Hotels, clinics and office lobbies want a machine that greets visitors when the desk is busy, checks them in, takes card payments and leads them to their room or meeting. We need a self-driving reception and guide robot with a touchscreen. Guests should read it as a friendly figure, with a face and arms. It carries nothing.

It works indoors among people who lean on it, pull at it and walk into it, on hard floors and carpet, with ramps, door sills and open stairs nearby. It must find its way, avoid feet and overhanging tables, and recharge itself at a dock. Cards are 85.6 x 54 mm, contactless at 13.56 MHz; visitors also show codes on their phones.

| Need | Target or limit |
|---|---|
| Output | 500 a year |
| Size | at most 600 wide, 600 deep, 1,550 mm high |
| Turning on the spot | within an 800 mm circle |
| Mass | at most 50 kg |
| Speed | 1 m/s |
| Ramps and sills | climbs 1 in 12, holds there without power; crosses 6 mm sills |
| Stop button or power loss | at rest within 0.5 m from full speed |
| Stairs | stops before the edge |
| Guest's push on the screen | 30 N, no wheel leaves the floor |
| Shove at 1,400 mm height, any direction | 60 N without overturning |
| Running time | 9 h a charge |
| Screen | at least 13 inch, its centre 850 to 1,100 mm up |
| View of guests' faces | from at least 1,200 mm up |
| Emergency stop | to ISO 13850; the computers stay on |
| Service | fuses and circuit boards behind one cover |

The designer's answer:

**A tall figure on a small foot**

Two demands pull against each other: a screen and a face at standing height, and a base that turns in 800 mm. I plan on 48 kg, or 471 N, with the centre of mass about 360 mm up. A 60 N shove at 1,400 mm is then 84 N m. A 1 in 12 ramp pulls back with 471 x 0.083 = 39 N. Everything heavy goes low, starting with the battery, which lies 82 mm above the floor.

**Where the wheels stand**

Two driven wheels and some casters can turn on the spot. If the axle stood 165 mm toward the front, the rear of the robot would sweep 254 + 165 = 419 mm, a circle of 838 mm. So the axle goes through the middle, with a caster near each corner. The furthest point is then the console's lower edge, about 343 mm from the axis: a circle of some 690 mm.

Six wheels on a rigid plate lose contact where the floor bends. At a ramp's crest the middle wheels must follow by 145 x 185 / 330 x 0.083 = 6.8 mm. Springing the casters would also tilt the laser scanner. The casters are therefore rigid and the driven wheels slide 10 mm up and down.

**Drive, springs and brakes**

A geared motor of this torque is some 120 mm long, and between tyre and battery there are 82 mm. A bought 6.5 inch hub motor puts only its axle and that axle's mounting there. At 116 rpm a 165 mm tyre runs 1.0 m/s. Climbing the ramp while gaining 0.5 m/s², with about 14 N of rolling drag, asks (39 + 24 + 14) / 2 x 0.0825 = 3.2 N m of each wheel; the motor is rated at 5.

Each axle is clamped in a milled aluminium carrier on two 12 mm hardened rods. The tyre runs 47 mm outside them. In plain bushes 57 mm long, at a friction of 0.2, that offset would swallow 2 x 0.2 x 47 / 57, a third of the spring force, so the carrier runs in ball bushings. Two springs of 33 N and the unit's own 39 N put 105 N on each tyre. At a grip of 0.7 that carries 6.1 N m, above the motor's rating.

A spring-applied 3 N m brake in each hub gives 2 x 3 / 0.0825 = 73 N, nearly twice the ramp's pull. From 1 m/s on the level the robot stops in 0.33 m, plus about 0.07 m while relay and brakes drop.

**Catching a shove**

The casters carry 471 - 210 = 261 N. With their trail turned inward they bear 145 mm from the axis, so the far pair lifts at 38 N m. A 30 N push square to the screen makes at most 29 N m, even at its upper edge. A 60 N shove does lift them.

Casters cannot stand further out under this cover: their wheels already swing to a radius of about 240 mm, and the cover's inside is at 244. Ballast loses too. On the diagonals the robot falls about 7 N short, and each newton of ballast adds only 213 / 1,400 = 0.15 N, so it would need 5 kg and pass the 50 kg limit.

Instead, eight acetal skids hang under the floor plate's edge, 9 mm off the floor. Fore and aft they bear at 235 mm. The robot leans atan(9 / 90) = 5.7 degrees and then stands on two of them, where it takes 471 x 0.199 / 1.41 = 66 N. Lower skids would catch: a ramp's foot already uses 7.5 of the 9 mm.

**A skeleton that carries the shells**

Load-bearing shells would be cut through by the scanner slot, the hatch and the seams. So a 4 mm steel floor plate carries four posts, a 4 mm aluminium deck and two 20 x 40 aluminium rails up to 1,020 mm. The posts are aluminium too, as steel ones would add 1.4 kg. Spring pins in the rails set the heights of the waist plate, hatch bridge and console mount. Above the shoulder plate a 70 mm aluminium tube with a 50 mm bore carries the head and passes its cables. A 60 N shove at the top bends its foot with 60 x 0.376 = 23 N m, under 1 MPa.

**Seeing feet, tables and stairs**

A scanner on the head would miss legs. It sits in a slot 41 mm high in the base, where it sees about 240 degrees. Its beam, some 210 mm up, passes over toes; those are left to the floor camera. One depth camera above the slot watches for overhangs and another under the console watches the floor. Five drop sensors look straight down. Those at the casters lead the trailing wheels by 54 mm. From 0.3 m/s the robot brakes in 30 mm, which leaves 24 mm, or 0.08 s, to react. Relay and brakes use 0.07 s of that, so the controller must hold it to 0.2 m/s, which leaves 41 mm, or 0.20 s. It may go faster only where the camera sees floor ahead.

**The screen between two eye heights**

From 700 mm away, a standing guest looks down at the screen's centre at about 41 degrees and a seated one at 17. The 15 inch screen leans 27 degrees. Its centre, 981 mm up, lies within the pattern of four M6 bolts that hold the console to its steel mount, so a push presses the console home. The glass is bonded to a ledge with foam tape, and two steel clamps keep it from falling out if the tape fails. Card reader and code scanner sit in the chin below, with a stop button between them, 836 mm up.

**Head and arms that stay still**

Nothing in the brief needs a moving arm, and one beside the console would need force limits near guests' fingers. Head and arms are bolted. A pull of 100 N on a hand would put 25 N m on a shoulder joint alone, so each wrist is also screwed to the console. Lit eyes and ears give the face its life, and a camera turret looks out from 1,354 mm.

**Making 500 a year**

Most shells are injection-moulded ABS, 2.5 or 3 mm thick, with drafted walls, cored bosses and lapped seams. Printed shells of this size would need filling before paint at every set. The skirt is 386 mm tall and flares to 494 mm; as a moulding it would need the largest tool of all, so it is vacuum-formed and routed. Formed walls vary, so the band above it stands on bosses that pass through the skirt to the waist plate. The stop button's hole in the chin leans 14 degrees from the mould's pull, so it is milled afterwards. Brackets are laser-cut and bent steel, which needs no special dies. Motors, casters, battery, computers, sensors and screen are bought.

**Power, stop circuit and cables**

The battery holds 25.6 V x 32 Ah = 819 Wh. The two stop buttons, on the upper back and in the chin, are in series on two channels; each channel drops one of two drive relays in series, and either lets the brakes fall. The computers are fed from ahead of those relays, so they stay on. Motor leads stay in the base with slack for the springing. One trunk climbs the column through grommets to console and head. Leads to the console and the rear shell lie in loops, so that either can stand off while it is plugged.

**Building from the floor up**

The base is built first, then deck and column. Ring, waist plate, skirt and band go over the rails before the shoulders: the skirt's opening is 292 mm wide and the shoulder plate 336. Then come arms, chest, console and head, and the rear shell last. For service, four screws free the hatch. The battery slides out to the rear after the rear cover and four bolts.

**Check against the brief**

The model that follows still lacks the wider base with its four extra skids, larger caster wheels, the dock and a card reader approved for payments, which hold up its release.

- Output: not shown. The processes suit 500 a year, but assembly time must be worked out.
- Size: met, 505 x 560 x 1,400 mm, or about 570 x 590 with the wider base.
- Turning circle: met, about 690 mm.
- Mass: to be weighed. I estimate 48 kg, but about 51 with the wider base, 1 over the limit. At least that much must be saved when the base is drawn.
- Speed: met, 1.0 m/s.
- Ramp: met, 3.2 of 5 N m climbing, 73 N of brake against 39, skids 1.5 mm clear. With the wider base and 50 kg it climbs with 3.3 N m and pulls back with 41 N, and the driven wheels must follow 177 x 217 / 394 x 0.083 = 8.1 of their 10 mm.
- Sills: to be tested. The skids clear 6 mm by 3, but two casters at once need 0.855 x 261 / 2 = 112 N of the motors' rated 121. The tyres slip at 147. With wheel springs of 27 N instead of 33 the casters would carry 285 N and need 122, above that rating and close to the 130 N at which the tyres would then slip. With the wider base and 50 kg they need 120 N, which leaves almost nothing. Rolling drag adds up to 14 N, which passes the rating and comes close to slipping, so larger caster wheels must be worked out before release.
- Stopping: met by calculation, 0.40 m on the level, or 0.41 at 50 kg. Going down a 1 in 12 ramp at 1 m/s, only 73 - 39 = 34 N would be left and it would take about 0.8 m. Ramps are therefore marked in the robot's map, and the controller holds it to 0.7 m/s before and during a descent: 48 x 0.7² / (2 x 34) = 0.35 m, plus 0.05 m while relay and brakes drop, is 0.40 m, or 0.43 at 50 kg.
- Stairs: to be tested, above all just after a change of direction, before the casters have swung round. Until then the sensors lead by only 199 - 185 = 14 mm, so the controller holds the robot to 0.1 m/s, where it brakes in 3 mm and has 0.11 s to react, relay and brakes included.
- Push on the screen: met on a level floor, 29 against 38 N m. Missed on a 1 in 12 ramp, facing uphill, where the slope adds 39 x 0.36 = 14 N m and the front casters can lift. The wider base should cure this, at 50 kg: (491 - 210) x 0.177 = 50 N m against 29 + 15 = 44, to be tested on the ramp.
- Shove: missed. Fore and aft it takes 66 N at best and only 471 x 0.170 / 1.41 = 57 N with the casters trailing outward; on the diagonals I estimate about 53 N, because the casters' swing leaves no room for a skid there. The base must widen, within its 600 mm, until casters and skids bear about 32 mm further out all round, as 7 x 1,410 / 471 = 21 mm would leave no margin; four more skids must close the gaps beside the casters. Covers, ring, skirt, scanner and dock have to be redrawn to follow. Every direction must then be reckoned and tested, and the mass again.
- Running time: the average draw is still to be measured. At the estimated 71 W a pack of 640 Wh would last 9.0 h when new, with nothing left for ageing. To keep 9 h at 80 % capacity it must hold 9 x 71 / 0.8 = 799 Wh; this one holds 819 and then still lasts 9.2 h.
- Screen: met, 15 inch at 981 mm.
- View of faces: met, 1,354 mm.
- Emergency stop: to be tested. The button on the upper back is away from a guest at the screen, so a second one, in series on both channels, sits in the console's chin within that guest's reach. The circuit must be shown to reach performance level c.
- Service: met for the fuses and the power and control boards; the control board lies beside the opening and is reached at an angle, the wheel driver hangs under the deck, the amplifier sits in the torso and the four small light boards in the head; does the buyer accept that? Replacing the skirt means taking off everything above it.
- Card payments: not shown. The reader works at 13.56 MHz, but one approved for payments must be chosen.
- Recharging: to be tested. Contacts and docking sensors are drawn, the dock itself isn't in the model yet. At 4 A a charge takes 32 / 4 = 8 h.
- Carpet: to be tested. On the level the rated 121 N leaves 121 - 24 = 97 N for its drag.
- Feet and tables: to be tested, once the cameras' blind zones near the base are worked out.

design.py (build123d, millimetres) builds the pieces and their assembly, and ends with product, the parts list, where each made piece names the folder of its shop programs. Part 1 of 4:

FILE: design.py
"""Reception and guide robot: a sprung two-wheel base, a column, a touchscreen console, fixed arms and a fixed head with a camera turret.

The robot faces -y. Left and right are the robot's own, so its left is +x. Base, skirt and torso shells share the body's origin, on the floor under its axis.
"""

import functools
import math

from build123d import *


# Mouldings
wall, thin_wall = 3, 2.5
draft, least_draft = 1, 0.6  # upright walls, the scanner slot and the collar's seat lean so far
seam, lap, bond = 0.4, 3, 0.1  # gap between two shells, depth of their lap joint, line of adhesive
torso_seam = 0.8  # takes up the scatter of the bent tabs that carry both torso shells
corner_r, thin_corner_r, root_r = wall / 2, thin_wall / 2, 0.5  # inside corners between walls, and at the root of a rib
shut_off = 3  # an edge at which the halves of a mould meet leans so far from the pull
inlay_t = 1.5
gate_pin_d, gate_pin_h, inlay_gate_port = 2, 5, 5  # an inlay is gated through a pin on its back, which stands free in a hole of its seat
small_boss, small_pilot, large_boss, large_pilot = 6, 2.3, 8.5, 3.3  # for 2.9 and 4.2 tapping screws
well_d = 9.5

# Sheet metal; every bend has an inside radius of one thickness
plate_t, sheet_t, cap_t, turret_sheet_t = 4, 2, 8, 2.5
board_t, board_hole = 1.6, 3.2
clear = {2.5: 2.9, 3: 3.4, 4: 4.5, 5: 5.5, 6: 6.6, 8: 9}
clinch_hole = {3: 4.2, 4: 5.4, 5: 6.4, 6: 8.7}
pitch = {2.5: 0.45, 3: 0.5, 4: 0.7, 5: 0.8, 6: 1, 8: 1.25}

# Base drum
drum_r, drum_foot_r, drum_z0, drum_z1 = 250, 247, 30, 266
slot_z0, slot_z1, slot_back = 188, 229, -65
lidar_y, lidar_d, lidar_z, lidar_h = -205, 70, 178, 46
oval_z, oval_w, oval_h = 247, 46, 29
insert_w, insert_z0, insert_z1 = 132, 154, 184
beacon_z, beacon_d, beacon_pitch = 166, 12, 28
insert_gate_x, insert_gate_z, oval_gate_x = 50, 176, 18.5
sonar_z, sonar_d, dimple = 131, 16, 2
rear_sensor_z, rear_beacon_x = 177, 24
sensor_l = 14
plug_z, plug_angle, plug_d = 60, 28, 16
vent_r, vent_angle, vent_l, vent_w = 221, -59, 56, 10
ring_r, ring_h = 251, 18
ring_screw_r, ring_screws = 234, 6
cover_screw_z, front_cover_x, rear_cover_x, rear_cover_y = 209, 150, 110, 195
dock_y, dock_z, dock_w, dock_h, dock_depth = 222, 124, 104, 80, 28
dock_wing_x, dock_wing_z = 72, 105
range_y, range_holes = -238, 60
louvre_size, louvre_pitch = (48, 4), (56, 8)

# Skirt, band and torso. Rows: height, half width, half depth, fullness (2 is an ellipse)
waist_x, waist_y, waist_n = 174, 145, 3
skirt_z0, skirt_z1, skirt_t = drum_z1 + wall + 2, 657, 2.6  # the foot hangs 2 clear of the ring's shelf
skirt_rows = [(262, 247.4, 247.4, 2), (286, 246.4, 246.4, 2), (298, 244.4, 244.4, 2), (325, 235, 232, 2.03), (360, 220, 211, 2.15), (405, 204, 188, 2.35), (450, 193, 172, 2.55),
              (505, 184, 158, 2.8), (565, 178, 149, 2.95), (640, waist_x, waist_y, waist_n)]
skirt_corner, skirt_flange, skirt_opening_r, skirt_screw_x = 7, 28, 90, 156
skirt_tuck = 1.8  # the top is drawn in behind the band, as it comes off the plug up to 4.4 thick
hatch_w, hatch_z0, hatch_z1, hatch_r, hatch_gap, hatch_louvre_z = 240, 300, 585, 25, 1, (350, 480)
hatch_foot_x, hatch_foot_y, bridge_x, bridge_y, bridge_z = 104, 168, 38, 100, 560  # its screws
band_z0, band_z1, band_proud = 651, 663, 1.5
band_screw_x, band_screw_y, band_spigot, band_boss = 123, 102, 6.2, 10
gate_pocket = (12, 3.6, 0.6)  # in the band, under the gate of each torso shell
torso_z0, torso_z1 = band_z1 + 0.3, 1085
torso_rows = [(650, waist_x, waist_y, waist_n), (715, waist_x, waist_y, waist_n), (775, 175, 144, 3), (860, 179, 142, 3.1), (950, 183, 139, 3.2), (1015, 184, 135, 3.3),
              (1045, 182, 129, 3.3), (1063, 169, 118, 3.2), (1076, 134, 100, 2.8), (torso_z1 + 0.5, 84, 84, 2)]
grille_x, grille_z, grille_w, grille_h, grille_pitch, grille_hole, grille_n = 58, 710, 50, 42, 5, 2, 2.6
speaker_y, speaker_holes = -128, 41
waist_tab_y, waist_screw_z, front_screw_x, rear_screw_x = 110, 677, 14, 58
nape_y, nape_screw_z = 100, 1005
stop_y, stop_z, stop_hole, stop_well, stop_travel = 132, 962, 22.3, 52, 4  # ISO 13850 stop button in an IEC 60947-5-1 hole
stop_notch, release_x, release_hole, release_well = (3.2, 24.1), -52, 16, 26  # that hole's keyway; the button that frees the brakes
fan_y, fan_z, fan_size, fan_t, fan_holes, intake_z = 126, 870, 60, 15, 50, 730
neck_d, neck_hole = 150, 120
neck_lead_in = 1  # it also clears the root of the collar's spigot

# Console, in the plane of its screen: x across, y up the slope, z out of the glass
screen_y, screen_z, screen_tilt = -214, 981, 27
glass_w, glass_h, glass_r, glass_t = 362, 240, 11, 2
lit_w, lit_h = 326, 198
lcd_w, lcd_h, lcd_t, vesa = 342, 214, 14, 75  # VESA 75
tape_t, display_window = 0.5, (lcd_w + 2, lcd_h + 2, 3)  # foam tape round the window lets the glass and the moulding expand apart
glass_ledge, clamp_x, clamp_w, screen_pad_x, screen_pad_l = glass_t + tape_t + 2, 176, 16, 80, 50
tongue_x, tongue_y, tongue_size, tongue_z, roof_screw_back = 110, 117, (16, 4.2), -26, 9  # for the screws in the console's top
floor_camera_back, floor_camera_tilt, floor_camera_port, floor_camera_holes = 105, 30, 24, 56
console_w, console_top, console_bottom, console_r = 368, 123, -218, 14
chin_top, chin_angle, lip_r, lip_y, lip_w = -124, 14, 24, -195, 348
rim_top_z, rim_bottom_z = -10, -45
scan_x, scan_y, scan_w, scan_h = 126, -158, 22, 18
reader_x, reader_y, reader_z, reader_holes = -108, -158, -24, 66
scanner_z, scanner_holes = -26, 42
chin_screw_pitch, chin_screw_y, chin_screw_z = 150, -198, -46
back_y, back_w, back_z0, back_z1, back_r = -70, 344, 771, 1031, 22  # the console's back, in the body's frame
console_bolt_x, console_bolt_z = 104, (815, 998)
console_roof = 36  # slope of the console's top
chest_window, console_window = (160, 210, 12), (130, 80, 12)  # for the computer and its leads

# Arms
shoulder_z, arm_x = 990, 188.5
upper_arm, arm_lean, elbow_r, elbow_angle = 62, 1, 130, 84
arm_rows = [(0, 52, 64), (50, 50, 64), (110, 46, 60), (170, 43, 52), (230, 41, 42), (300, 34, 29), (367, 29, 17)]  # length along the arm, half width, thickness
shoulder_dome, hand_dome, arm_n = 52, 28, 2.5
strip_ends, strip_w = ((-19, -12), (-31, -110)), 10
strip_gate_z = 55.4  # the root of the pin under the strip's lower end
hub_d, hub_x, hub_holes, hub_gate_port = 92, 168, (64, 28), 10  # the port in the shoulder plate clears the hub's gate
arm_gate_x, arm_gate_pocket = 50.2, (2.4, 5, 0.6)  # in the cover, under the shell's gate
arm_bosses = [(0, -62, 47), (-38, -146, 37), (-105, -187, 24), (-175, -195, 11)]
hand_spot, hand_seat_x, hand_seat_w = (-155, -195), 174.1, 12  # each hand is screwed at its wrist from a flat seat inside the console

# Head, about the middle of its seam
head_z = 1216
head_rows = [(-100, 77, 77, 2), (-94, 94, 87, 2.3), (-83, 111, 100, 2.6), (-65, 127, 112, 2.9), (-36, 138, 120, 3.1), (0, 141, 122, 3.1), (34, 140, 119, 3.1),
             (62, 132, 109, 2.9), (81, 114, 94, 2.5), (94, 86, 76, 2.1), (103, 60, 57, 2)]
head_z0, head_z1 = head_rows[0][0], head_rows[-1][0]
visor_y, visor_w, visor_up, visor_down, visor_apex = -100, 228, 73, 93, 40
gate_tab, gate_tab_z = (14, 2.4), -79  # behind the visor's chin
eye_x, eye_z, eye_y, eye_dish, eye_ring, eye_bore = 49, 2, -111, 73, 56, 44
ear_x, ear_d, ear_lens_d = 141, 106, 82
light_d, light_holes, light_leds, light_bore = 68, 94, 50, 17
eye_board_y, ear_board_x = -99, 127
face_y, cheek_x, head_floor_z, visor_boss_x = -84, 116, -66, 95
head_boss_x, head_boss_y = 92, 30
pillar_r, pillar_d, pillar_angles, crown_port = 46, 10, (-60, 60, 180), 40
brim_d, brim_z, brim_bevel, brim_bead = 174, 108, (6, 7), 2.5
turret_gate_pocket = (7, 3, 0.6)  # in the brim, under the back of the turret's rim
turret_d, turret_h, turret_cap = 128, 76, (13, 9)  # the cap's bevel: across, high
lens_z, lens_w, lens_h, hood_y = 30, 42, 54, -57
turret_screw_angles, turret_screw_z = (-57, 57, 180), (20, 42)  # from the front
microphone_d, microphone_h, microphone_port, microphone_rings = 72, 6, 3, ((30, 30), (24, 24), (18, 18))  # ports by radius and count
turret_camera_y, camera_lens_d = -29, 14  # M12 lenses

# Chassis, all
floor_z, floor_r, floor_chamfer = 34, 241, 0.4
floor_top, deck_z = floor_z + plate_t, drum_z1 - plate_t
wheel_well = (100, 160, 6)
wheel_d, wheel_w, track, axle_d, axle_flats, axle_play = 165, 45, 380, 16, 14, 0.2
brake_d, brake_z = 60, (22.7, 40)
rod_x, rod_pitch, rod_d, rod_play, wheel_travel = 143, 76, 12, 0.04, 10
spigot_d, spigot_l, spigot_play, rod_thread = 8, 3.5, 0.02, 18  # in holes of 8 H7
bush_d, bush_l, bush_grooves, groove_d, groove_w, clip_t = 21, 57, 46, 20, 1.3, 1.2  # LM12LUU in a seat of 21 H7, with DIN 471 circlips
groove_tolerance = 0.3  # the grooves of a bushing may lie so much closer together
carrier_w, carrier_l, carrier_h, carrier_bottom, carrier_corner, cap_holes = 30, 108, bush_grooves - 2 * groove_w - groove_tolerance, -6.4, 10, 30
carrier_top, buffer_d, buffer_h = carrier_bottom + carrier_h, 20, 40
axle_z = wheel_d / 2
bush_z = axle_z + carrier_top + groove_w - bush_grooves / 2
rebound_h = bush_z - bush_l / 2 - wheel_travel - floor_top
rod_l = axle_z + carrier_top + wheel_travel + buffer_h - floor_top
spring_z = bush_z + bush_l / 2
spring_d, spring_wire, spring_coils, spring_free, spring_fitted = 18, 1.4, 9, 79, floor_top + rod_l - spring_z
tower_span, tower_holes, tower_l = 112, 150, 168
caster_x, caster_y, caster_d, caster_h, caster_trail, caster_holes = 104, 165, 50, 70, 20, 46  # the wheels swing just inside the covers
stool_span, stool_w, stool_holes = 100, 60, (138, 40)
skid_d, skid_gap, skid_nose, skid_angles = 14, 9, 2, (11, 66)  # anti-tip skids, so far above the floor and so many degrees each way from front and rear
skid_h, skid_grip, skid_counterbore = floor_z - skid_gap, 19, 8  # for an M4 cap screw at 0.3 N m
battery_size, battery_y, battery_z = (170, 230, 110), 79, 82  # it slides out to the rear, over the caster stools
strap_y, strap_w, strap_holes = (24, 130), 24, 200
tray_w, tray_leg_w, tray_front, tray_feet, tray_stop_x, tray_screw_z = 150, 80, -52, 50, 60, 60
pad_t, pad_fitted = 6, 4  # foam under the straps and behind the screen
battery_buffer_x, battery_buffer_z, battery_buffer_h = 62, 140, 25
lidar_riser_y, lidar_foot_y, lidar_foot_holes, lidar_holes = -148, -130, 44, 40
drop_r, drop_reach, drop_holes, drop_port = 229, 40, 24, 12  # one in the middle of the front, and one so far outside each caster's swivel
deck_post_x, deck_post_y, deck_post_d = 104, (-48, 88), 20
dock_ear_x, dock_bosses, contact_size, contact_y = 50, (84, 56), (64, 8), (28, 12)
terminal_d, terminal_h, lug_t = 5.5, 4, 0.8
well_size, well_y, well_depth = (64, 30), -15, 8  # the switch and the socket lie sunk behind the contacts
switch_spot, switch_hole, jack_spot = (-13, well_y), (30, 22), (20, well_y)

# Deck and column, all
bracket_w, bracket_foot, bracket_holes = 36, 21, 20
deck_ports, large_port, small_port, trunk_y = ((0, -34), (0, 22), (152, 114)), 40, 30, 6
filler_y, filler_holes = -78, 44
driver_y, driver_size, driver_holes = 116, (150, 97, 31), (138, 70)
power_y, power_size, control_spot, control_size, board_inset = 140, (166, 120), (162, 24), (120, 70), 5
standoff_h, standoff_hole, board_prop_x = 12, 4.2, 22
rail_x, rail_w, rail_d, rail_top, rail_slot = 70, 20, 40, 1020, 6.2  # 20 x 40 profile, slot 6
pin_d, pin_l = 3, 30  # ISO 8752 spring pins, on which waist plate, hatch bridge and console mount rest
computer_z, computer_size, computer_holes, bridge_h = 480, (124, 110, 45), (2 * rail_x, 80), 24
gusset_l, gusset_h, gusset_foot_x, gusset_foot_y = 150, 140, 46, 55
waist_plate_z, waist_clamp_z, waist_vent, waist_vent_y = skirt_z1 - skirt_t - sheet_t, 672, (110, 30), 62
mount_screw_z, pc_z, pc_size, amplifier_z, amplifier_holes = (820, 985), 888, (150, 110, 30), 822, 70
mount_h, mount_window, mount_window_z = console_bolt_z[1] - console_bolt_z[0] + 30, (112, 54, 8), 976  # fingers reach the computer's sockets through it
post_d, post_bore, post_circle = 70, 50, 60  # four M5 on a 60 circle
camera_holes, camera_port, antenna_span = 24, 16, 250
bar_thread = {4: 12, 5: 15, 6: 15}  # depth of blind threads

# Sockets of the boards, from each board's middle, all
power_sockets = {"battery": (-68, -34), "switch": (-26, -34), "driver": (70, -34), "dock": (-72, -6), "jack": (-72, 8), "brakes": (66, 2), "stop": (66, 22),
                 "computer": (-44, 52), "upper": (-20, 52), "lights": (4, 52), "control": (42, 52), "chin stop": (66, 40)}
control_sockets = {"power": (-36, 29), "can": (-12, 29), "battery": (0, 29), "computer": (12, 29), "sonar 1": (26, 29), "sonar 2": (41, 29),
                   **{f"drop {k}": (-56 + 11 * k, -29) for k in range(1, 6)}, **{f"beacon {k}": (-1 + 11 * k, -29) for k in range(1, 5)}, "beacon 5": (52, -15)}
light_socket, fuse_spot = (0, -38), (-47, -34)
computer_sockets = {"power": -50, "lidar": -30, "floor camera": -10, "ethernet": 10, "range": 30, "control": 50}
pc_sockets = {**{f"usb {k}": (-66 + 20 * k, 7, 15, 8) for k in range(1, 5)}, "ethernet": (40, 9, 16, 14), "power": (-30, 22, 10, 9), "amplifier": (-6, 22, 12, 6),
              "fan": (18, 22, 8, 6), "antenna 1": (62, 22, 8, 8), "antenna 2": (-62, 22, 8, 8)}  # across, from the back, width, depth


STANDING = (Align.CENTER, Align.CENTER, Align.MIN)
HANGING = (Align.CENTER, Align.CENTER, Align.MAX)
UP, DOWN, FRONT, REAR, LEFT, RIGHT = (0, 0, 1), (0, 0, -1), (0, -1, 0), (0, 1, 0), (1, 0, 0), (-1, 0, 0)
SIDES, FLIP = (1, -1), Rot(180, 0, 0)


def tan(degrees):
    return math.tan(math.radians(degrees))


def facing(x, y, z, way):
    """A place whose z axis points that way, with its x axis level."""
    return Plane((x, y, z), x_dir=(0, way[0], 0) if way[0] else (-way[1] or 1, 0, 0), z_dir=way).location


def around(angle, r, z):
    """A place on a cylinder, so many degrees from the front toward +x, whose z axis points outward."""
    return Rot(0, 0, angle) * facing(0, -r, z, FRONT)


def grid(x, y):
    """The corners of a rectangle about the origin."""
    return [Pos(i * x / 2, j * y / 2) for i in SIDES for j in SIDES]


def pair(x):
    return [Pos(i * x / 2, 0) for i in SIDES]


def each(places, spots):
    return [place * spot for place in places for spot in spots]


screen_at = Plane((0, screen_y, screen_z), x_dir=LEFT, z_dir=Vector(FRONT).rotate(Axis.X, -screen_tilt)).location
head_at = Pos(0, 0, head_z)
turret_at = head_at * Pos(0, 0, brim_z)


# ---------------------------------------------------------------- features

def bore(places, d, depth, start=0, mode=Mode.SUBTRACT):
    """Plain holes along each place's z axis."""
    with Locations(*each(places, [Pos(0, 0, start)])):
        Cylinder(d / 2, depth, align=STANDING, mode=mode)


def taper(places, d, depth, start=0, mode=Mode.SUBTRACT):
    """Drafted pins that widen along each place's z axis: taken from a shell's room they leave bosses."""
    with Locations(*each(places, [Pos(0, 0, start)])):
        Cone(d / 2, d / 2 + depth * tan(draft), depth, align=STANDING, mode=mode)


def pilots(places, d, depth):
    """Cored holes for tapping screws, with half a degree of draft."""
    with Locations(*places):
        Cone(d / 2 + 0.05, d / 2 + 0.05 - depth * tan(0.55), depth, align=STANDING, mode=Mode.SUBTRACT)


def pilots_to_wall(places, d, room):
    """The same, right down to the wall that closes the room, so that no boss is left solid."""
    for place in places:
        axis = Axis(place)
        pilots([place], d, max((hit - axis.position).dot(axis.direction) for hit, _ in room.find_intersection_points(axis)) - 0.3)


def gate_pin(place, height=gate_pin_h):
    """Behind a place in the middle of an inlay's wall."""
    taper([place], gate_pin_d, height, start=-height, mode=Mode.ADD)


def well_walls(room, places, d=well_d, depth=60, start=0):
    """Taken from a shell's room, these leave the walls of wells, rounded where they meet the shell."""
    taper(places, d + 2 * thin_wall, depth, start)
    curves = room.edges().filter_by(GeomType.BSPLINE)
    fillet([e for e in curves for place in places if math.hypot(*list(Plane(place).to_local_coords(e.center()))[:2]) < d / 2 + 2 * thin_wall], thin_corner_r)


def sink_wells(places, size, depth=60):
    """Wells for screws that go in from outside, each with its floor on the place."""
    taper(places, well_d, depth, start=wall)
    bore(places, clear[size], wall + 1)


def turned(outline, mode=Mode.ADD):
    """Revolves an outline of (radius, z) about z; a third number rounds that corner."""
    with BuildSketch(Plane.XZ, mode=Mode.PRIVATE) as section:
        Polygon(*[corner[:2] for corner in outline], align=None)
        for r, z, radius in (corner for corner in outline if len(corner) > 2):
            fillet(section.vertices().sort_by_distance((r, z))[0], radius)
    revolve(Plane.XZ * section.sketch_local, Axis.Z, mode=mode)


def tapped(places, size, depth):
    """Blind threads along each place's z axis, drilled four pitches deeper."""
    bore(places, size, depth)
    bore(places, size - pitch[size], depth + 4 * pitch[size])


def block(size, at=(0, 0, 0), r=0, mode=Mode.ADD):
    """A block that stands on a point, with its upright edges rounded."""
    with BuildSketch(Plane.XY.offset(at[2])) as plan:
        with Locations(at[:2]):
            RectangleRounded(*size[:2], r) if r else Rectangle(*size[:2])
    extrude(plan.sketch, amount=size[2], mode=mode)


def bent(points, t, width, plane=Plane.XZ):
    """A strip of sheet, folded at the corners of its middle line."""
    with BuildPart() as strip:
        with BuildSketch(plane):
            with BuildLine():
                FilletPolyline(*points, radius=1.5 * t)
            trace(line_width=t)
        extrude(amount=width / 2, both=True)
    return strip.part


def hat(span, height, length, t, width, plane=Plane.XZ):
    """A bridge with both feet turned out; span and height are inside."""
    x, low, high = (span + t) / 2, t / 2, height + t / 2
    return bent([(-length / 2, low), (-x, low), (-x, high), (x, high), (x, low), (length / 2, low)], t, width, plane)


def flange(angle, start, face, height, width, across=0, t=sheet_t):
    """A tab of a plate that lies on z = 0. It runs out from start, so many degrees from the front, and folds up (or down) with its far side at face."""
    middle = face - math.copysign(t / 2, face - start)
    return Rot(0, 0, angle - 90) * Pos(0, across) * bent([(start, t / 2), (middle, t / 2), (middle, height)], t, width)


def oval(half_x, half_y, n, angle):
    c, s = math.cos(math.radians(angle)), math.sin(math.radians(angle))
    size = (abs(c) ** n + abs(s) ** n) ** (-1 / n)
    return half_x * c * size, half_y * s * size


def section(z, half_x, half_y, n, lean=0):
    """A level outline. With lean, the draft, its front and rear halves narrow away from y = 0."""
    if not lean:
        return Wire([Edge.make_spline([(*oval(half_x, half_y, n, a), z) for a in range(90, 450, 15)], periodic=True, parameters=list(range(25)))])
    half = [oval(half_x, half_y, n, a) for a in range(0, 181, 15)]
    half = [(x * (1 - tan(lean) * y / half_x), y) for x, y in half]
    step = half_y * math.radians(15)
    return Wire([Edge.make_spline([(way * x, way * y, z) for x, y in half], [Vector(-tan(lean), k, 0) * way * step for k in SIDES], parameters=list(range(13)),
                                  scale=False) for way in SIDES])


def even(rows, count):
    """Rows at even steps, on curves that pass through the given ones and never overshoot them."""
    steps = [math.hypot(b[0] - a[0], max(abs(b[1] - a[1]), abs(b[2] - a[2]))) for a, b in zip(rows, rows[1:])]
    rates = [[(v - u) / h for u, v in zip(a, b)] for a, b, h in zip(rows, rows[1:], steps)]
    slopes = [rates[0], *([2 * p * q / (p + q) if p * q > 0 else 0 for p, q in zip(a, b)] for a, b in zip(rates, rates[1:])), rates[-1]]
    out = []
    for i in range(count):
        s, k = i * sum(steps) / (count - 1), 0
        while k < len(steps) - 1 and s > steps[k]:
            s, k = s - steps[k], k + 1
        t, h = s / steps[k], steps[k]
        out.append([(1 + 2 * t) * (1 - t) ** 2 * a + t * (1 - t) ** 2 * h * p + t * t * (3 - 2 * t) * b + t * t * (t - 1) * h * q
                    for a, b, p, q in zip(rows[k], rows[k + 1], slopes[k], slopes[k + 1])])
    return out


def upright_body(rows, inset, count, lean=0):
    """A smooth solid through level rows, inset square to its surface."""
    rows, sections = even(rows, count), []
    for k, (z, half_x, half_y, n) in enumerate(rows):
        rise, out_x, out_y, _ = (b - a for a, b in zip(rows[max(k - 1, 0)], rows[min(k + 1, count - 1)]))
        side, front = Vector(rise, -out_x).normalized(), Vector(rise, -out_y).normalized()
        sections.append(section(z - inset * (side.Y + front.Y) / 2, half_x - inset * side.X, half_y - inset * front.X, n, lean))
    return Solid.make_loft(sections)


def lipped_half(body, room, t, parting, gap=seam):
    """The half of a shell that lies above the parting plane, with a lip that laps inside the other half."""
    with BuildPart() as lip:
        add(body(t / 2 + bond))
        with Locations(parting.offset(gap / 2 - lap)):
            Box(900, 2400, 2 * lap, align=STANDING, mode=Mode.INTERSECT)
    with BuildPart() as half:
        add(body(0))
        split(bisect_by=parting.offset(gap / 2))
        add(lip.part)
        add(room, mode=Mode.SUBTRACT)
    return half.part


def rebated_half(body, room, t, parting, gap=seam):
    """The half of a shell that lies above the parting plane, rebated for the other half's lip."""
    with BuildPart() as rebate:
        add(body(t / 2 - bond))
        with Locations(parting):
            Box(900, 2400, lap + gap / 2, align=STANDING, mode=Mode.INTERSECT)
    with BuildPart() as half:
        add(body(0))
        split(bisect_by=parting.offset(gap / 2))
        add(rebate.part, mode=Mode.SUBTRACT)
        add(room, mode=Mode.SUBTRACT)
    return half.part


def between(body, faces):
    """The edges at which these faces meet the rest of the body."""
    edges = [edge for face in faces for edge in face.edges()]
    return body.edges().filter_by(lambda edge: sum(edge.is_same(other) for other in edges) == 1)


def skin_patch(body, outline, outer, inner):
    """The layer of a body between two depths, within a prism."""
    with BuildPart() as patch:
        add(outline)
        if outer is not None:
            add(body(outer), mode=Mode.INTERSECT)
        add(body(inner), mode=Mode.SUBTRACT)
    return patch.part


# ---------------------------------------------------------------- base covers

front_cover_screws = [facing(i * front_cover_x, slot_back + wall, cover_screw_z, FRONT) for i in SIDES]
rear_cover_screws = [facing(i * x, y, z, REAR) for x, y, z in ((rear_cover_x, rear_cover_y, cover_screw_z), (dock_wing_x, dock_y, dock_wing_z)) for i in SIDES]
range_at = facing(0, range_y, oval_z, FRONT)


def drum_radius(z):
    return drum_foot_r + (drum_r - drum_foot_r) * (z - drum_z0) / (drum_z1 - drum_z0)


def on_drum(x, z, depth):
    """A place on the front of the drum, so far under its surface."""
    return facing(x, -math.sqrt((drum_radius(z) - depth) ** 2 - x * x), z, FRONT)


beacons = [on_drum(k * beacon_pitch, beacon_z, 0) for k in (-1, 0, 1)]
insert_gate_at, oval_gate_at = on_drum(insert_gate_x, insert_gate_z, 1), on_drum(oval_gate_x, oval_z, 1)
rear_beacons = [Rot(0, 0, 180) * on_drum(i * rear_beacon_x, rear_sensor_z, 0) for i in SIDES]
sonar_at, rear_sonar_at = on_drum(0, sonar_z, 0), Rot(0, 0, 180) * on_drum(0, rear_sensor_z, 0)
plug_at = around(plug_angle, drum_radius(plug_z), plug_z)


@functools.cache
def drum(inset):
    """The base with its scanner slot; all but the outside run on past both rims."""
    low, high = (drum_z0 - 50, drum_z1 + 50) if inset else (drum_z0, drum_z1 - seam / 2)
    narrowing = (drum_r + slot_back) * tan(least_draft)
    with BuildPart() as body:
        with Locations((0, 0, low)):
            Cone(drum_radius(low) - inset, drum_radius(high) - inset, high - low, align=STANDING)
        if not inset:
            chamfer(body.edges().sort_by(Axis.Z)[0], 0.6)
        with BuildSketch(Plane.YZ) as slot:
            Polygon((-drum_r - 1, slot_z0 - inset), (slot_back + inset, slot_z0 + narrowing - inset), (slot_back + inset, slot_z1 - narrowing + inset),
                    (-drum_r - 1, slot_z1 + inset), align=None)
            fillet(slot.vertices().group_by(Axis.X)[-1], corner_r + inset)
        extrude(amount=drum_r + 1, both=True, mode=Mode.SUBTRACT)
        if inset in (0, wall):
            fillet([e for e in body.edges() if slot_z0 - 1 - inset < e.center().Z < slot_z1 + 1 + inset and e.center().Y < -drum_r / 2], corner_r if inset else 2)
    return body.part


def between_rims():
    with Locations((0, 0, drum_z0)):
        Box(3 * drum_r, 3 * drum_r, drum_z1 - seam / 2 - drum_z0, align=STANDING, mode=Mode.INTERSECT)


def oval_prism(grow):
    with BuildPart() as prism:
        with BuildSketch(Plane.XZ.offset(drum_r - 20)):
            with Locations((0, oval_z)):
                SlotOverall(oval_w + 2 * grow, oval_h + 2 * grow)
        extrude(amount=30)
    return prism.part


def insert_prism(grow):
    with BuildPart() as prism:
        with BuildSketch(Plane.XZ.offset(drum_r - 20)):
            with Locations((0, insert_z1 + 4)):
                Ellipse(insert_w / 2 + grow, insert_z1 + 4 - insert_z0 + grow)
            with Locations((0, insert_z1 + grow)):
                Rectangle(2 * insert_w, insert_w, align=(Align.CENTER, Align.MIN), mode=Mode.SUBTRACT)
        extrude(amount=30)
    return prism.part


def slot_vent(depth):
    with BuildPart() as vent:
        with BuildSketch(Plane.XY.offset(slot_z0 + 5)):
            with Locations(Rot(0, 0, vent_angle) * Pos(0, -vent_r)):
                SlotOverall(vent_l, vent_w)
        extrude(amount=-depth)
    return vent.part


def way_half_width(y, r):
    """Between two lines that touch a circle round the lidar and open toward the rear."""
    return r * math.hypot(1, tan(shut_off)) + (y - lidar_y) * tan(shut_off)


def lidar_way(grow=0):  # it runs on behind the lidar, so that the cover slides off to the front
    r, back, low = lidar_d / 2 + 1 + grow, slot_back + 2 * wall, slot_z0 - 2 * wall
    nose = Vector(r, 0).rotate(Axis.Z, -shut_off) + Vector(0, lidar_y)
    wide = way_half_width(back, r)
    with BuildPart() as way:
        with BuildSketch(Plane.XY.offset(low)):
            with BuildLine():
                Polyline((nose.X, nose.Y), (wide, back), (-wide, back), (-nose.X, nose.Y))
                ThreePointArc((-nose.X, nose.Y), (0, lidar_y - r), (nose.X, nose.Y))
            make_face()
        extrude(amount=lidar_z + lidar_h + 2 + grow - low, dir=UP)
    return way.part


def make_base_front(plug_hole=True):
    range_bosses = each([range_at], pair(range_holes))
    with BuildPart() as room:
        add(drum(wall))
        taper(range_bosses, small_boss, 15)
    with BuildPart() as cover:
        add(lipped_half(drum, room.part, wall, Plane.XZ))
        between_rims()
        for prism in (oval_prism, insert_prism):
            add(skin_patch(drum, prism(0.2), None, inlay_t + 2 * bond), mode=Mode.SUBTRACT)
        add(oval_prism(-3), mode=Mode.SUBTRACT)
        bore([insert_gate_at], inlay_gate_port, 12, start=-8)
        add([slot_vent(15), lidar_way()], mode=Mode.SUBTRACT)
        bore(beacons, beacon_d + 0.2, 12, start=-8)
        bore([sonar_at], sonar_d + 0.2, 12, start=-8)
        pilots(range_bosses, small_pilot, 8.5)
        bore(front_cover_screws, clear[4], wall + 2, start=-1)
        if plug_hole:
            bore([plug_at], plug_d, 12, start=-8)
    return cover.part


def make_base_rear():
    with BuildPart() as room:
        add(drum(wall))
        well_walls(room, rear_cover_screws)
    with BuildPart() as cover:
        add(rebated_half(drum, room.part, wall, Plane.XZ.reverse()))
        sink_wells(rear_cover_screws, 4)
        bore(rear_beacons, beacon_d + 0.2, 12, start=-8)
        bore([rear_sonar_at], sonar_d + 0.2, 12, start=-8)
        with BuildSketch(Plane.XZ.offset(-dock_y)):
            with Locations((0, dock_z)):
                RectangleRounded(dock_w + 1.5, dock_h + 1.5, 8.5)
            with Locations((0, cover_screw_z)), GridLocations(*louvre_pitch, 2, 5):
                SlotOverall(*louvre_size)
        extrude(amount=-40, mode=Mode.SUBTRACT)
    return cover.part


def make_oval_window():
    with BuildPart() as window:
        add(skin_patch(drum, oval_prism(0), bond, inlay_t + bond))
        gate_pin(oval_gate_at, inlay_t)
    return window.part


def make_beacon_insert():
    with BuildPart() as insert:
        add(skin_patch(drum, insert_prism(0), 4 * bond, inlay_t + bond))
        gate_pin(insert_gate_at)
        bore(beacons, beacon_d + 0.2, 12, start=-8)
    return insert.part


ring_holes = [Rot(0, 0, 360 / ring_screws * (k + 0.5)) * Pos(ring_screw_r, 0) for k in range(ring_screws)]


def make_base_ring():
    lean, spigot = ring_h * tan(draft), drum_r - wall - seam
    with BuildPart() as ring:
        turned([(ring_screw_r - 8, 0), (spigot - thin_wall, 0, root_r), (spigot - thin_wall + 0.3, -5), (spigot - 0.5, -5), (spigot, 0, root_r), (ring_r - lean, 0),
                (ring_r, ring_h), (ring_r - wall, ring_h), (ring_r - wall - lean / 2, wall, corner_r), (ring_screw_r - 8, wall)])
        fillet(ring.edges().group_by(Axis.Z)[-1].sort_by(SortBy.RADIUS)[-1], 1.5)
        bore(ring_holes, clear[4], wall)
    return ring.part


# ---------------------------------------------------------------- skirt and band

band_holes = grid(2 * band_screw_x, 2 * band_screw_y)
skirt_holes = pair(2 * skirt_screw_x)
bracket_reach = deck_z - cover_screw_z
hatch_screws = [facing(i * x, y, z, REAR) for x, y, z in ((hatch_foot_x, hatch_foot_y, drum_z1 + bracket_reach), (bridge_x, bridge_y, bridge_z)) for i in SIDES]


@functools.cache
def skirt_body(inset):
    """The flare, closed on top by a rounded corner. The inside is a little fuller, so that the wall is even all round."""
    flare = upright_body([(z, x, y, n + 3 * (n - 2) * inset / (x + y)) for z, x, y, n in skirt_rows], inset, 18)
    r = skirt_corner - inset
    corner = [section(skirt_z1 - skirt_corner + r * math.sin(a) / math.sin(math.radians(80)), waist_x - skirt_tuck - skirt_corner + r * math.cos(a),
                      waist_y - skirt_tuck - skirt_corner + r * math.cos(a), waist_n)
              for a in map(math.radians, (10, 26, 44, 62, 80))]
    rim = flare.faces().sort_by(Axis.Z)[-1].outer_wire()
    with BuildPart() as body:
        add([flare, Solid.make_loft([rim, corner[0]], ruled=True), Solid.make_loft(corner)])
    return body.part


def skirt_opening():
    with BuildSketch() as opening:
        RectangleRounded(2 * (waist_x - skirt_flange), 2 * (waist_y - skirt_flange), skirt_opening_r)
    return opening.sketch


def hatch_prism(grow):
    with BuildPart() as prism:
        with BuildSketch(Plane.XZ):
            with Locations((0, (hatch_z0 + hatch_z1) / 2)):
                RectangleRounded(hatch_w + 2 * grow, hatch_z1 - hatch_z0 + 2 * grow, hatch_r + grow)
        extrude(amount=-drum_r)
    return prism.part


def make_skirt():
    with BuildPart() as skirt:
        add(skirt_body(0))
        add(skirt_body(skirt_t), mode=Mode.SUBTRACT)
        split(bisect_by=Plane.XY.offset(skirt_z0))
        extrude(Pos(0, 0, skirt_z1 + 1) * skirt_opening(), amount=-10, mode=Mode.SUBTRACT)
        bore(band_holes, band_boss + 1, 10, start=skirt_z1 - 8)
        bore(skirt_holes, clear[5], 10, start=skirt_z1 - 8)
        add(hatch_prism(hatch_gap), mode=Mode.SUBTRACT)
    return skirt.part


def make_service_hatch():  # over the fuses, both boards and the navigation computer
    with BuildPart() as room:
        add(skirt_body(skirt_t))
        well_walls(room, hatch_screws)
    with BuildPart() as hatch:
        add(hatch_prism(0))
        add(skirt_body(0), mode=Mode.INTERSECT)
        add(room.part, mode=Mode.SUBTRACT)
        sink_wells(hatch_screws, 4)
        with BuildSketch(Plane.XZ):
            with Locations(*[(0, z) for z in hatch_louvre_z]), GridLocations(*louvre_pitch, 2, 4):
                SlotOverall(*louvre_size)
        extrude(amount=-drum_r, mode=Mode.SUBTRACT)
    return hatch.part


def waist_prism(z0, z1, inset0, inset1):
    return Solid.make_loft([section(z, waist_x - inset, waist_y - inset, waist_n) for z, inset in ((z0, inset0), (z1, inset1))], ruled=True)


def make_waist_band():
    """Its bosses pass through the skirt and stand on the waist plate, so the skirt's thickness moves nothing above it."""
    lean, shelf, foot = (band_z1 - band_z0) * tan(draft), band_z1 - wall, skirt_z1 - skirt_t
    with BuildPart() as band:
        add(waist_prism(band_z0, band_z1, -band_proud, lean - band_proud))
        add(waist_prism(band_z0, shelf, 0, 1.5), mode=Mode.SUBTRACT)
        add(waist_prism(band_z1, band_z1 + lap, band_spigot, band_spigot + 0.3))
        add(waist_prism(band_z1, band_z1 + lap, band_spigot + 2, band_spigot + 1.8), mode=Mode.SUBTRACT)
        extrude(Pos(0, 0, band_z1) * skirt_opening(), amount=-wall, mode=Mode.SUBTRACT)
        with BuildSketch(Plane.XY.offset(band_z1)):
            RectangleRounded(2 * skirt_screw_x + 12, 12, 4)
        extrude(amount=-wall, mode=Mode.SUBTRACT)
        for i in SIDES:
            block(gate_pocket, (0, i * (waist_y - gate_pocket[1] / 2), band_z1 - gate_pocket[2]), 1, mode=Mode.SUBTRACT)
        taper(band_holes, band_boss - 0.2, shelf - foot, start=foot, mode=Mode.ADD)
        bore(band_holes, clear[4], band_z1 - foot, start=foot)
    return band.part


# ---------------------------------------------------------------- torso

speakers = [facing(i * grille_x, speaker_y, grille_z, FRONT) for i in SIDES]
speaker_spots = [Pos(i * speaker_holes / 2, i * speaker_holes / 2) for i in SIDES]
front_shell_screws = [facing(i * front_screw_x, -waist_tab_y, waist_screw_z, FRONT) for i in SIDES]
rear_shell_screws = [facing(i * rear_screw_x, y, z, REAR) for y, z in ((waist_tab_y, waist_screw_z), (nape_y, nape_screw_z)) for i in SIDES]
console_bolts = [facing(i * console_bolt_x, back_y, z, REAR) for z in console_bolt_z for i in SIDES]
console_mid_z = sum(console_bolt_z) / 2
stop_at, release_at, fan_at = facing(0, stop_y, stop_z, REAR), facing(release_x, stop_y, stop_z, REAR), facing(0, fan_y, fan_z, REAR)


@functools.cache
def torso(inset):
    """The torso, with the recess that takes the console and a drafted seat for the collar."""
    reach, top = 100, back_z1 + 1.5 + inset * tan(45 - console_roof / 2)
    with BuildPart() as body:
        add(upright_body(torso_rows, inset, 30, lean=1.5))
        with BuildSketch(Plane.YZ) as side:
            Polygon((back_y + inset, back_z0 - 1 - inset), (back_y + inset, top), (back_y + inset - reach, top + reach * tan(console_roof)),
                    (back_y + inset - reach, back_z0 - 1 - inset - reach * tan(1.5)), align=None)
            fillet(side.vertices().group_by(Axis.X)[-1], corner_r + inset)
            ridge, fall = torso_z1 - inset, reach * tan(least_draft)
            Polygon((-reach, ridge - fall), (0, ridge), (reach, ridge - fall), (reach, ridge + 10), (-reach, ridge + 10), align=None)
        extrude(amount=250, both=True, mode=Mode.SUBTRACT)
    return body.part


def torso_openings(grow=0):
    """The holes for the neck and both shoulders, which the seam halves."""
    r = neck_hole / 2 + grow
    mouth = r + 2 * neck_lead_in
    with BuildPart() as openings:
        turned([(0, torso_z1 - 15), (r, torso_z1 - 15), (r, torso_z1 - neck_lead_in), (mouth, torso_z1 + neck_lead_in), (mouth, torso_z1 + 65), (0, torso_z1 + 65)])
        bore([facing(i * hub_x, 0, shoulder_z, (i, 0, 0)) for i in SIDES], hub_d + 2 + 2 * grow, 100, start=-5, mode=Mode.ADD)
    return openings.part


def make_torso_front():
    speaker_bosses = each(speakers, speaker_spots)
    field = GridLocations(grille_pitch, grille_pitch, grille_w // grille_pitch, grille_h // grille_pitch)
    holes = [spot for spot in field if abs(2 * spot.position.X / grille_w) ** grille_n + abs(2 * spot.position.Y / grille_h) ** grille_n < 1]
    with BuildPart() as room:
        add(torso(wall))
        recess = [f for f in room.faces() if f.geom_type != GeomType.BSPLINE and f.center().Y < back_y + 2 * wall and f.center().Z < torso_z1 - 10]
        fillet(between(room, recess), corner_r)
        taper(speaker_bosses, small_boss, 20)
        taper(front_shell_screws, large_boss, 40)
    with BuildPart() as shell:
        add(lipped_half(torso, room.part, wall, Plane.XZ, torso_seam))
        split(bisect_by=Plane.XY.offset(torso_z0))
        add(torso_openings(), mode=Mode.SUBTRACT)
        pilots_to_wall(speaker_bosses, small_pilot, torso(wall))
        pilots_to_wall(front_shell_screws, large_pilot, torso(wall))
        bore(console_bolts, clear[6] + 1, wall + 2, start=-1)
        with BuildSketch(Plane.XZ.offset(-back_y)):
            with Locations((0, console_mid_z)):
                RectangleRounded(*chest_window)
        extrude(amount=wall + 1, both=True, mode=Mode.SUBTRACT)
        bore(each(speakers, holes), grille_hole, 20)
    return shell.part


def stop_port(place):
    """The keyed hole for a stop button."""
    bore([place], stop_hole, wall + 2, start=-wall - 1)
    with Locations(place * Pos(0, -stop_hole / 2)):
        Box(*stop_notch, 3 * wall, align=(Align.CENTER, Align.MIN, Align.CENTER), mode=Mode.SUBTRACT)


def make_torso_rear():
    fan_bosses = each([fan_at], grid(fan_holes, fan_holes))
    with BuildPart() as room:
        add(torso(wall))
        well_walls(room, rear_shell_screws)
        well_walls(room, [stop_at], stop_well, 20, start=-wall)
        well_walls(room, [release_at], release_well, 20, start=-wall)
        taper(fan_bosses, large_boss, 25)
    with BuildPart() as shell:
        add(rebated_half(torso, room.part, wall, Plane.XZ.reverse(), torso_seam))
        split(bisect_by=Plane.XY.offset(torso_z0))
        add(torso_openings(), mode=Mode.SUBTRACT)
        sink_wells(rear_shell_screws, 4)
        taper([stop_at], stop_well, 20)
        stop_port(stop_at)
        taper([release_at], release_well, 20)
        fillet(shell.edges().filter_by(GeomType.CIRCLE).filter_by(lambda e: round(2 * e.radius, 2) in (stop_well, release_well)), thin_corner_r)
        bore([release_at], release_hole, wall + 2, start=-wall - 1)
        pilots_to_wall(fan_bosses, large_pilot, torso(wall))
        with BuildSketch(Plane.XZ.offset(-fan_y)):
            with Locations((0, fan_z)), GridLocations(*louvre_pitch, 1, 5):
                SlotOverall(fan_size - 4, louvre_size[1])
            with Locations((0, intake_z)), GridLocations(*louvre_pitch, 2, 4):
                SlotOverall(*louvre_size)
        extrude(amount=-30, mode=Mode.SUBTRACT)
    return shell.part


def make_neck_collar():
    r, height, spigot = neck_d / 2, head_z + head_z0 - torso_z1 - seam / 2, neck_hole / 2 - seam
    lean = height * tan(draft)
    with BuildPart() as collar:
        turned([(spigot - 0.2, -6), (spigot, 0, thin_corner_r), (r - lean, 0), (r, height), (r - thin_wall, height), (r - thin_wall - lean, thin_wall, thin_corner_r),
                (spigot - thin_wall + 0.2, thin_wall, thin_corner_r + thin_wall), (spigot - thin_wall, -6)])
    return collar.part


# ---------------------------------------------------------------- console

rim_slope = math.degrees(math.atan2(rim_top_z - rim_bottom_z, console_top - console_bottom))
console_rim = Plane((0, (console_top + console_bottom) / 2, (rim_top_z + rim_bottom_z) / 2), x_dir=LEFT, z_dir=Vector(UP).rotate(Axis.X, rim_slope))
body_in_console = screen_at.inverse()
chin_screws = [Pos(k * chin_screw_pitch, chin_screw_y, chin_screw_z) for k in (-1, 0, 1)]
chin_wells = each(chin_screws, [FLIP])
reader_at, scanner_at = Pos(reader_x, reader_y, reader_z), Pos(scan_x, scan_y, scanner_z)
chin_stop = Pos(0, scan_y, (scan_y - chin_top) * tan(chin_angle)) * Rot(chin_angle, 0, 0)  # square to the chin, between reader and scanner
stop_spots = [stop_at, screen_at * chin_stop]
frame_screws = [facing(0, back_y, z, REAR) for z in console_bolt_z]
hand_screws = [facing(i * hand_seat_x, hand_spot[0], shoulder_z + hand_spot[1], (-i, 0, 0)) for i in SIDES]
screen_clamps = [Pos(0, i * vesa / 2, -lcd_t) for i in SIDES]
screen_pads = each(screen_clamps, [Pos(i * screen_pad_x, 0, -sheet_t - pad_fitted) * FLIP for i in SIDES])

def tub_rim(inset):
    """The plane of the rim of the console's back, with that rim's width, length and corner."""
    swell = -(rim_top_z + rim_bottom_z) / 2 * tan(draft) - inset
    return console_rim.offset(-seam / 2 + bool(inset)), console_w + 2 * swell, math.hypot(console_top - console_bottom, rim_top_z - rim_bottom_z) + 2 * swell, console_r + swell


def tub_heights(inset):
    return back_z0 + inset, back_z1 - inset * tan(45 - console_roof / 2)


def tub_wall(side, inset):
    """The top (1) or underside (-1) of the console's back, from the middle of its rim; z points outward."""
    rim, _, length, _ = tub_rim(inset)
    start = rim.from_local_coords((0, side * length / 2))
    run = (body_in_console * Pos(0, back_y - inset, tub_heights(inset)[side > 0])).position - start
    return Plane(start, x_dir=(side, 0, 0), z_dir=Vector(side, 0, 0).cross(run)).location


def on_inner_wall(place, side):
    """The place on the inside of that wall which lies behind a place on its outside."""
    inner = Plane(tub_wall(side, wall))
    return Plane(place.position - inner.z_dir * inner.to_local_coords(place.position).Z, x_dir=inner.x_dir, z_dir=inner.z_dir).location


roof_screws = [tub_wall(1, 0) * Pos(i * tongue_x, roof_screw_back) for i in SIDES]
floor_port = tub_wall(-1, 0) * Pos(0, floor_camera_back)
floor_camera_at = on_inner_wall(floor_port, -1) * FLIP
floor_camera_screws = each([floor_port], pair(floor_camera_holes))


@functools.cache
def console_face(inset):
    """The console's front: the screen's plane, the chin and its rolled lip."""
    depth, corner = 70, console_bottom + 4
    corner_z = (corner - chin_top) * tan(chin_angle)
    with BuildPart() as body:
        with BuildSketch(Plane.XY.offset(1)):
            with Locations((0, (console_top + console_bottom) / 2)):
                RectangleRounded(console_w - 2 * inset, console_top - console_bottom - 2 * inset, console_r - inset)
        extrude(amount=-depth, taper=-draft)
        with BuildSketch(Plane.YZ) as side:
            Polygon((console_top + 20, -2 * depth), (console_top + 20, 0), (chin_top, 0), (corner, corner_z), (corner - 2 * depth * tan(chin_angle), -2 * depth), align=None)
            fillet(side.vertices().sort_by_distance((corner, corner_z))[0], lip_r)
            if inset:
                offset(amount=-inset, kind=Kind.INTERSECTION)
        extrude(amount=console_w, both=True, mode=Mode.INTERSECT)
    return body.part


def make_console_front(drilled=True):
    small_bosses = each([reader_at], pair(reader_holes)) + each([scanner_at], pair(scanner_holes))
    ledge = glass_t + tape_t
    with BuildPart() as room:
        add(console_face(wall))
        split(bisect_by=Plane.XY.offset(-glass_ledge), keep=Keep.BOTTOM)
        fillet(between(room, [f for f in room.faces().filter_by(GeomType.PLANE) if f.normal_at().Z > 0.9]).filter_by(lambda e: e.center().Y > lip_y + lip_r), corner_r)
        taper(small_bosses, small_boss, 25)
        taper(chin_screws, large_boss, 35)
    with BuildPart() as lip_groove:
        with BuildSketch():
            with Locations((0, lip_y)):
                RectangleRounded(lip_w, 60, 7, align=(Align.CENTER, Align.MAX))
            offset(amount=-1.8, mode=Mode.SUBTRACT)
            with Locations((0, lip_y - 12)):
                Rectangle(console_w, 60, align=(Align.CENTER, Align.MAX), mode=Mode.SUBTRACT)
        extrude(amount=-40)
        add(console_face(1), mode=Mode.SUBTRACT)
    with BuildPart() as tongues:
        with BuildSketch(Plane.XY.offset(-ledge - 1)):
            with Locations(*[(i * tongue_x, tongue_y) for i in SIDES]):
                Rectangle(*tongue_size)
        extrude(amount=tongue_z + ledge + 1, taper=least_draft)
        split(bisect_by=Plane(tub_wall(1, wall)).offset(-0.1), keep=Keep.BOTTOM)
    with BuildPart() as front:
        add(console_face(0))
        split(bisect_by=console_rim.offset(seam / 2))
        add(room.part, mode=Mode.SUBTRACT)
        add(tongues.part)
        taper(chin_screws, large_boss, 10, mode=Mode.ADD)
        add(lip_groove.part, mode=Mode.SUBTRACT)
        with BuildSketch():
            RectangleRounded(glass_w + 0.6, glass_h + 0.6, glass_r + 0.3)
        extrude(amount=-ledge, mode=Mode.SUBTRACT)
        with BuildSketch():
            RectangleRounded(*display_window)
            with Locations((scan_x, scan_y)):
                RectangleRounded(scan_w + 0.8, scan_h + 0.8, 1.5)
        extrude(amount=-20, mode=Mode.SUBTRACT)
        pilots_to_wall(small_bosses, small_pilot, console_face(wall))
        pilots_to_wall(chin_screws, large_pilot, console_face(wall))
        if drilled:
            bore(roof_screws, small_pilot, 10, start=-12)
            stop_port(chin_stop)
    return front.part


@functools.cache
def console_tub(inset):
    """The console's back, from its rim to the wall that bears on the torso."""
    (rim, *outline), (z0, z1) = tub_rim(inset), tub_heights(inset)
    with BuildPart() as body:
        with BuildSketch(rim):
            RectangleRounded(*outline)
        with BuildSketch(Plane(body_in_console * facing(0, back_y - inset, (z0 + z1) / 2, FRONT))):
            RectangleRounded(back_w - 2 * inset, z1 - z0, back_r - inset)
        loft(ruled=True)
        fillet(body.faces().sort_by(Axis(body_in_console * facing(0, 0, 0, REAR)))[-1].edges(), corner_r)
    return body.part


def make_console_back(drilled=True):
    seat = (body_in_console * hand_screws[0]).position
    with BuildPart() as room:
        add(console_tub(wall))
        taper(chin_wells, well_d + 2 * thin_wall, 80)
        with BuildSketch(Plane.XY.offset(seat.Z + hand_seat_w / 2)):
            with Locations(*[(i * (hand_seat_x + wall + hand_seat_w / 2 * tan(least_draft)), seat.Y) for i in SIDES]):
                Rectangle(2 * wall, hand_seat_w)
        extrude(amount=-2 * hand_seat_w, taper=-least_draft, mode=Mode.SUBTRACT)
    with BuildPart() as back:
        add(console_tub(0))
        add(room.part, mode=Mode.SUBTRACT)
        sink_wells(chin_wells, 4, 80)
        with BuildSketch(Plane.XY.offset(-100)):
            with Locations((0, (body_in_console * Pos(0, back_y, console_mid_z)).position.Y)):
                RectangleRounded(*console_window)
        extrude(amount=-110, mode=Mode.SUBTRACT)
        if drilled:
            bore(each([body_in_console], console_bolts), clear[6], wall + 2, start=-wall - 1)
            bore(each([body_in_console], frame_screws), clear[3], wall + 2, start=-wall - 1)
            bore(each([body_in_console], hand_screws), clear[5], wall + 2, start=-wall - 1)
            bore(roof_screws + floor_camera_screws, clear[3], wall + 2, start=-wall - 1)
            bore([floor_port], floor_camera_port, wall + 2, start=-wall - 1)
    return back.part


# ---------------------------------------------------------------- arms, drawn for the left one: x to the rear, y up, z outward

@functools.cache
def arm_body(inset):
    """The arm's skin, from the shoulder round the elbow to the hand; all but the outside reach behind its flat."""
    elbow = math.radians(elbow_angle) * elbow_r

    def station(s):
        bend = math.degrees(min(max(s - upper_arm, 0), elbow) / elbow_r)
        start = Rot(0, 0, -arm_lean) * Pos(0, -min(s, upper_arm))
        return start * Pos(-elbow_r, 0) * Rot(0, 0, -bend) * Pos(elbow_r, -max(s - upper_arm - elbow, 0)) * Rot(90, 0, 0)

    def dome(row, length, way):
        return [(row[0] + way * (length - inset) * math.sin(a), (row[1] - inset) * math.cos(a), (row[2] - inset) * math.cos(a))
                for a in map(math.radians, (15, 30, 45, 60, 72, 83))]

    rows = dome(arm_rows[0], shoulder_dome, -1)[::-1] + [(s, half - inset, high - inset) for s, half, high in arm_rows] + dome(arm_rows[-1], hand_dome, 1)
    sections, behind = [], 1 if inset else 0
    for s, half, high in even(rows, 42):
        crown = [(x * (1 - tan(1.5) * y / half), y - behind) for x, y in (oval(half, high + behind, arm_n, a) for a in range(0, 181, 15))]
        sections.append(station(s) * Wire([Edge.make_spline(crown, parameters=list(range(13))), Edge.make_line(crown[-1], crown[0])]))
    return Solid.make_loft(sections)


def strip_prism(grow):
    with BuildPart() as prism:
        with BuildSketch(Plane.XY.offset(30)):
            SlotCenterPoint(Vector(strip_ends[0]) / 2 + Vector(strip_ends[1]) / 2, strip_ends[0], strip_w + 2 * grow)
        extrude(amount=50)
    return prism.part


arm_screws = [Pos(*spot) for spot in arm_bosses]
arm_wells = each(arm_screws, [FLIP])
hub_screws = each([Pos(0, 0, hub_x - arm_x)], grid(*hub_holes))
hand_boss = Pos(*hand_spot, hand_seat_x - arm_x)


@functools.cache
def make_left_arm_shell():
    with BuildPart() as room:
        add(arm_body(wall))
        taper(arm_screws, large_boss, 20)
    with BuildPart() as shell:
        add(arm_body(0))
        add(room.part, mode=Mode.SUBTRACT)
        add(skin_patch(arm_body, strip_prism(0.2), None, inlay_t + bond), mode=Mode.SUBTRACT)
        bore([Pos(*strip_ends[1])], inlay_gate_port, 80)
        pilots_to_wall(arm_screws, large_pilot, arm_body(wall))
    return shell.part


@functools.cache
def make_left_arm_cover():
    depth, r = arm_x - hub_x, (hub_d - 1) / 2
    root, outer_r = r + (depth - wall) * tan(draft), corner_r + wall
    with BuildPart() as cover:
        extrude(arm_body(0).faces().sort_by(SortBy.AREA)[-2], amount=wall, dir=DOWN)
        turned([(0, -depth), (r, -depth, outer_r), (root, -wall, corner_r), (root + 2, -wall), (root + 2, -1), (0, -1)])
        turned([(0, wall - depth), (r - wall, wall - depth, corner_r), (root - wall, 0, outer_r), (root + 2, 0), (root + 2, 1), (0, 1)], mode=Mode.SUBTRACT)
        block(arm_gate_pocket, (arm_gate_x, 0, -arm_gate_pocket[2]), 1, mode=Mode.SUBTRACT)
        with Locations(*hub_screws):
            Cone(large_boss / 2 + 0.25, large_boss / 2, 14, align=STANDING)
        pilots(hub_screws, large_pilot, 14)
        for well in arm_wells:
            taper([well], well_d + 2 * thin_wall, well.position.Z, mode=Mode.ADD)
        fillet([rim.edge() for rim in cover.faces().filter_by(Plane.XY).sort_by(SortBy.AREA)[-2:].sort_by(Axis.Z)[-1].inner_wires()
                if rim.length < hub_d and len(rim.edges()) == 1], thin_corner_r)
        sink_wells(arm_wells, 4)
        taper([hand_boss], large_boss, arm_x - hand_seat_x, mode=Mode.ADD)
        fillet(cover.edges(Select.NEW), thin_corner_r)
        add(left_arm_at.inverse() * screen_at * console_tub(0), mode=Mode.SUBTRACT)  # the boss ends on the console's leaning side
        pilots([hand_boss], large_pilot, arm_x - hand_seat_x)
    return cover.part


@functools.cache
def make_left_arm_strip():
    with BuildPart() as strip:
        add(skin_patch(arm_body, strip_prism(0), bond, inlay_t))
        gate_pin(Pos(*strip_ends[1], strip_gate_z))
    return strip.part


def make_right_arm_shell():
    return mirror(make_left_arm_shell(), Plane.YZ)


def make_right_arm_cover():
    return mirror(make_left_arm_cover(), Plane.YZ)


def make_right_arm_strip():
    return mirror(make_left_arm_strip(), Plane.YZ)


# ---------------------------------------------------------------- head

eyes = [facing(i * eye_x, eye_y, eye_z, FRONT) for i in SIDES]
ears = [facing(i * ear_x, 0, 0, (i, 0, 0)) for i in SIDES]
light_spots = [Pos(0, i * light_holes / 2) for i in SIDES]
eye_depth, ear_depth = eye_board_y - eye_y, ear_x - ear_board_x
visor_screws = [facing(i * visor_boss_x, face_y, 0, FRONT) for i in SIDES]
head_screws = each([Pos(0, 0, head_floor_z)], grid(2 * head_boss_x, 2 * head_boss_y))
pillars = [Rot(0, 0, angle) * Pos(0, -pillar_r) for angle in pillar_angles]
turret_screws = [around(angle, turret_d / 2 - z * tan(draft), z) for angle in turret_screw_angles for z in turret_screw_z]
head_roof_z = head_z1 - 8


@functools.cache
def head(inset):
    return upright_body(head_rows, inset, 22)


@functools.cache
def visor_cone(grow):
    """The visor's outline, converging into the head so that the edges stand square to the skin."""
    rim = [oval(visor_w / 2 + grow, (visor_up if a < 180 else visor_down) + grow, 3 if a < 180 else 2.7, a) for a in range(0, 360, 10)]
    sizes = [(y, (visor_apex - y) / (visor_apex - visor_y)) for y in (-175, -45)]
    return Solid.make_loft([Wire([Edge.make_spline([(x * k, y, z * k) for x, z in rim[9:] + rim[:9]], periodic=True, parameters=list(range(37)))]) for y, k in sizes], ruled=True)


def head_openings(grow=0):
    with BuildPart() as openings:
        bore(ears, ear_d + 1 + 2 * grow, 80, start=-22, mode=Mode.ADD)
    return [visor_cone(seam + grow), *openings.solids()]


def make_head_upper():
    pads = each(pillars, [Pos(0, 0, head_roof_z)])
    with BuildPart() as room:
        add(head(thin_wall))
        taper(pads, pillar_d, 10)
    with BuildPart() as shell:
        add(rebated_half(head, room.part, thin_wall, Plane.XY))
        add(head_openings(), mode=Mode.SUBTRACT)
        bore(pads, clear[4], 10)
        bore([Pos(0, 0, head_roof_z)], crown_port, 10)
    return shell.part


def make_head_lower():
    bosses = each(head_screws, [FLIP])
    with BuildPart() as room:
        add(head(thin_wall))
        taper(bosses, large_boss, 40)
    with BuildPart() as shell:
        add(lipped_half(head, room.part, thin_wall, Plane.XY.reverse()))
        add(head_openings(), mode=Mode.SUBTRACT)
        pilots_to_wall(bosses, large_pilot, head(thin_wall))
        bore([Pos(0, 0, head_z0)], post_d + 1, 10, start=-1)
    return shell.part


def eye_dishes(grow):
    with BuildPart() as dishes:
        with Locations(*each(eyes, [Pos(0, 0, -grow)])):
            Cone(eye_ring / 2 + 3 + grow / 2, eye_dish / 2 + 8 + 1.4 * grow, 20 + grow, align=STANDING)
        if not grow:
            fillet(dishes.edges().group_by(Axis.Y)[-1], thin_corner_r)
    return dishes.part


def make_visor():
    board_bosses = each(eyes, [Pos(0, 0, -eye_depth) * spot for spot in light_spots])
    with BuildPart() as room:
        add(head(thin_wall))
        add(eye_dishes(thin_wall), mode=Mode.SUBTRACT)
        fillet(between(room, [f for f in room.faces() if f.geom_type == GeomType.BSPLINE]).filter_by_position(Axis.Y, -200, eye_y / 2), thin_corner_r)
        taper(board_bosses, small_boss, 25)
        taper(visor_screws, small_boss, 30)
        with BuildSketch(Plane(facing(0, face_y, gate_tab_z, FRONT))):
            Rectangle(*gate_tab)
        extrude(amount=20, taper=-least_draft, mode=Mode.SUBTRACT)
    with BuildPart() as visor:
        add(head(0))
        add(visor_cone(0), mode=Mode.INTERSECT)
        add(room.part, mode=Mode.SUBTRACT)
        add(eye_dishes(0), mode=Mode.SUBTRACT)
        bore(eyes, eye_ring + 0.4, 6, start=-5)
        pilots_to_wall(board_bosses + visor_screws, small_pilot, head(thin_wall))
    return visor.part
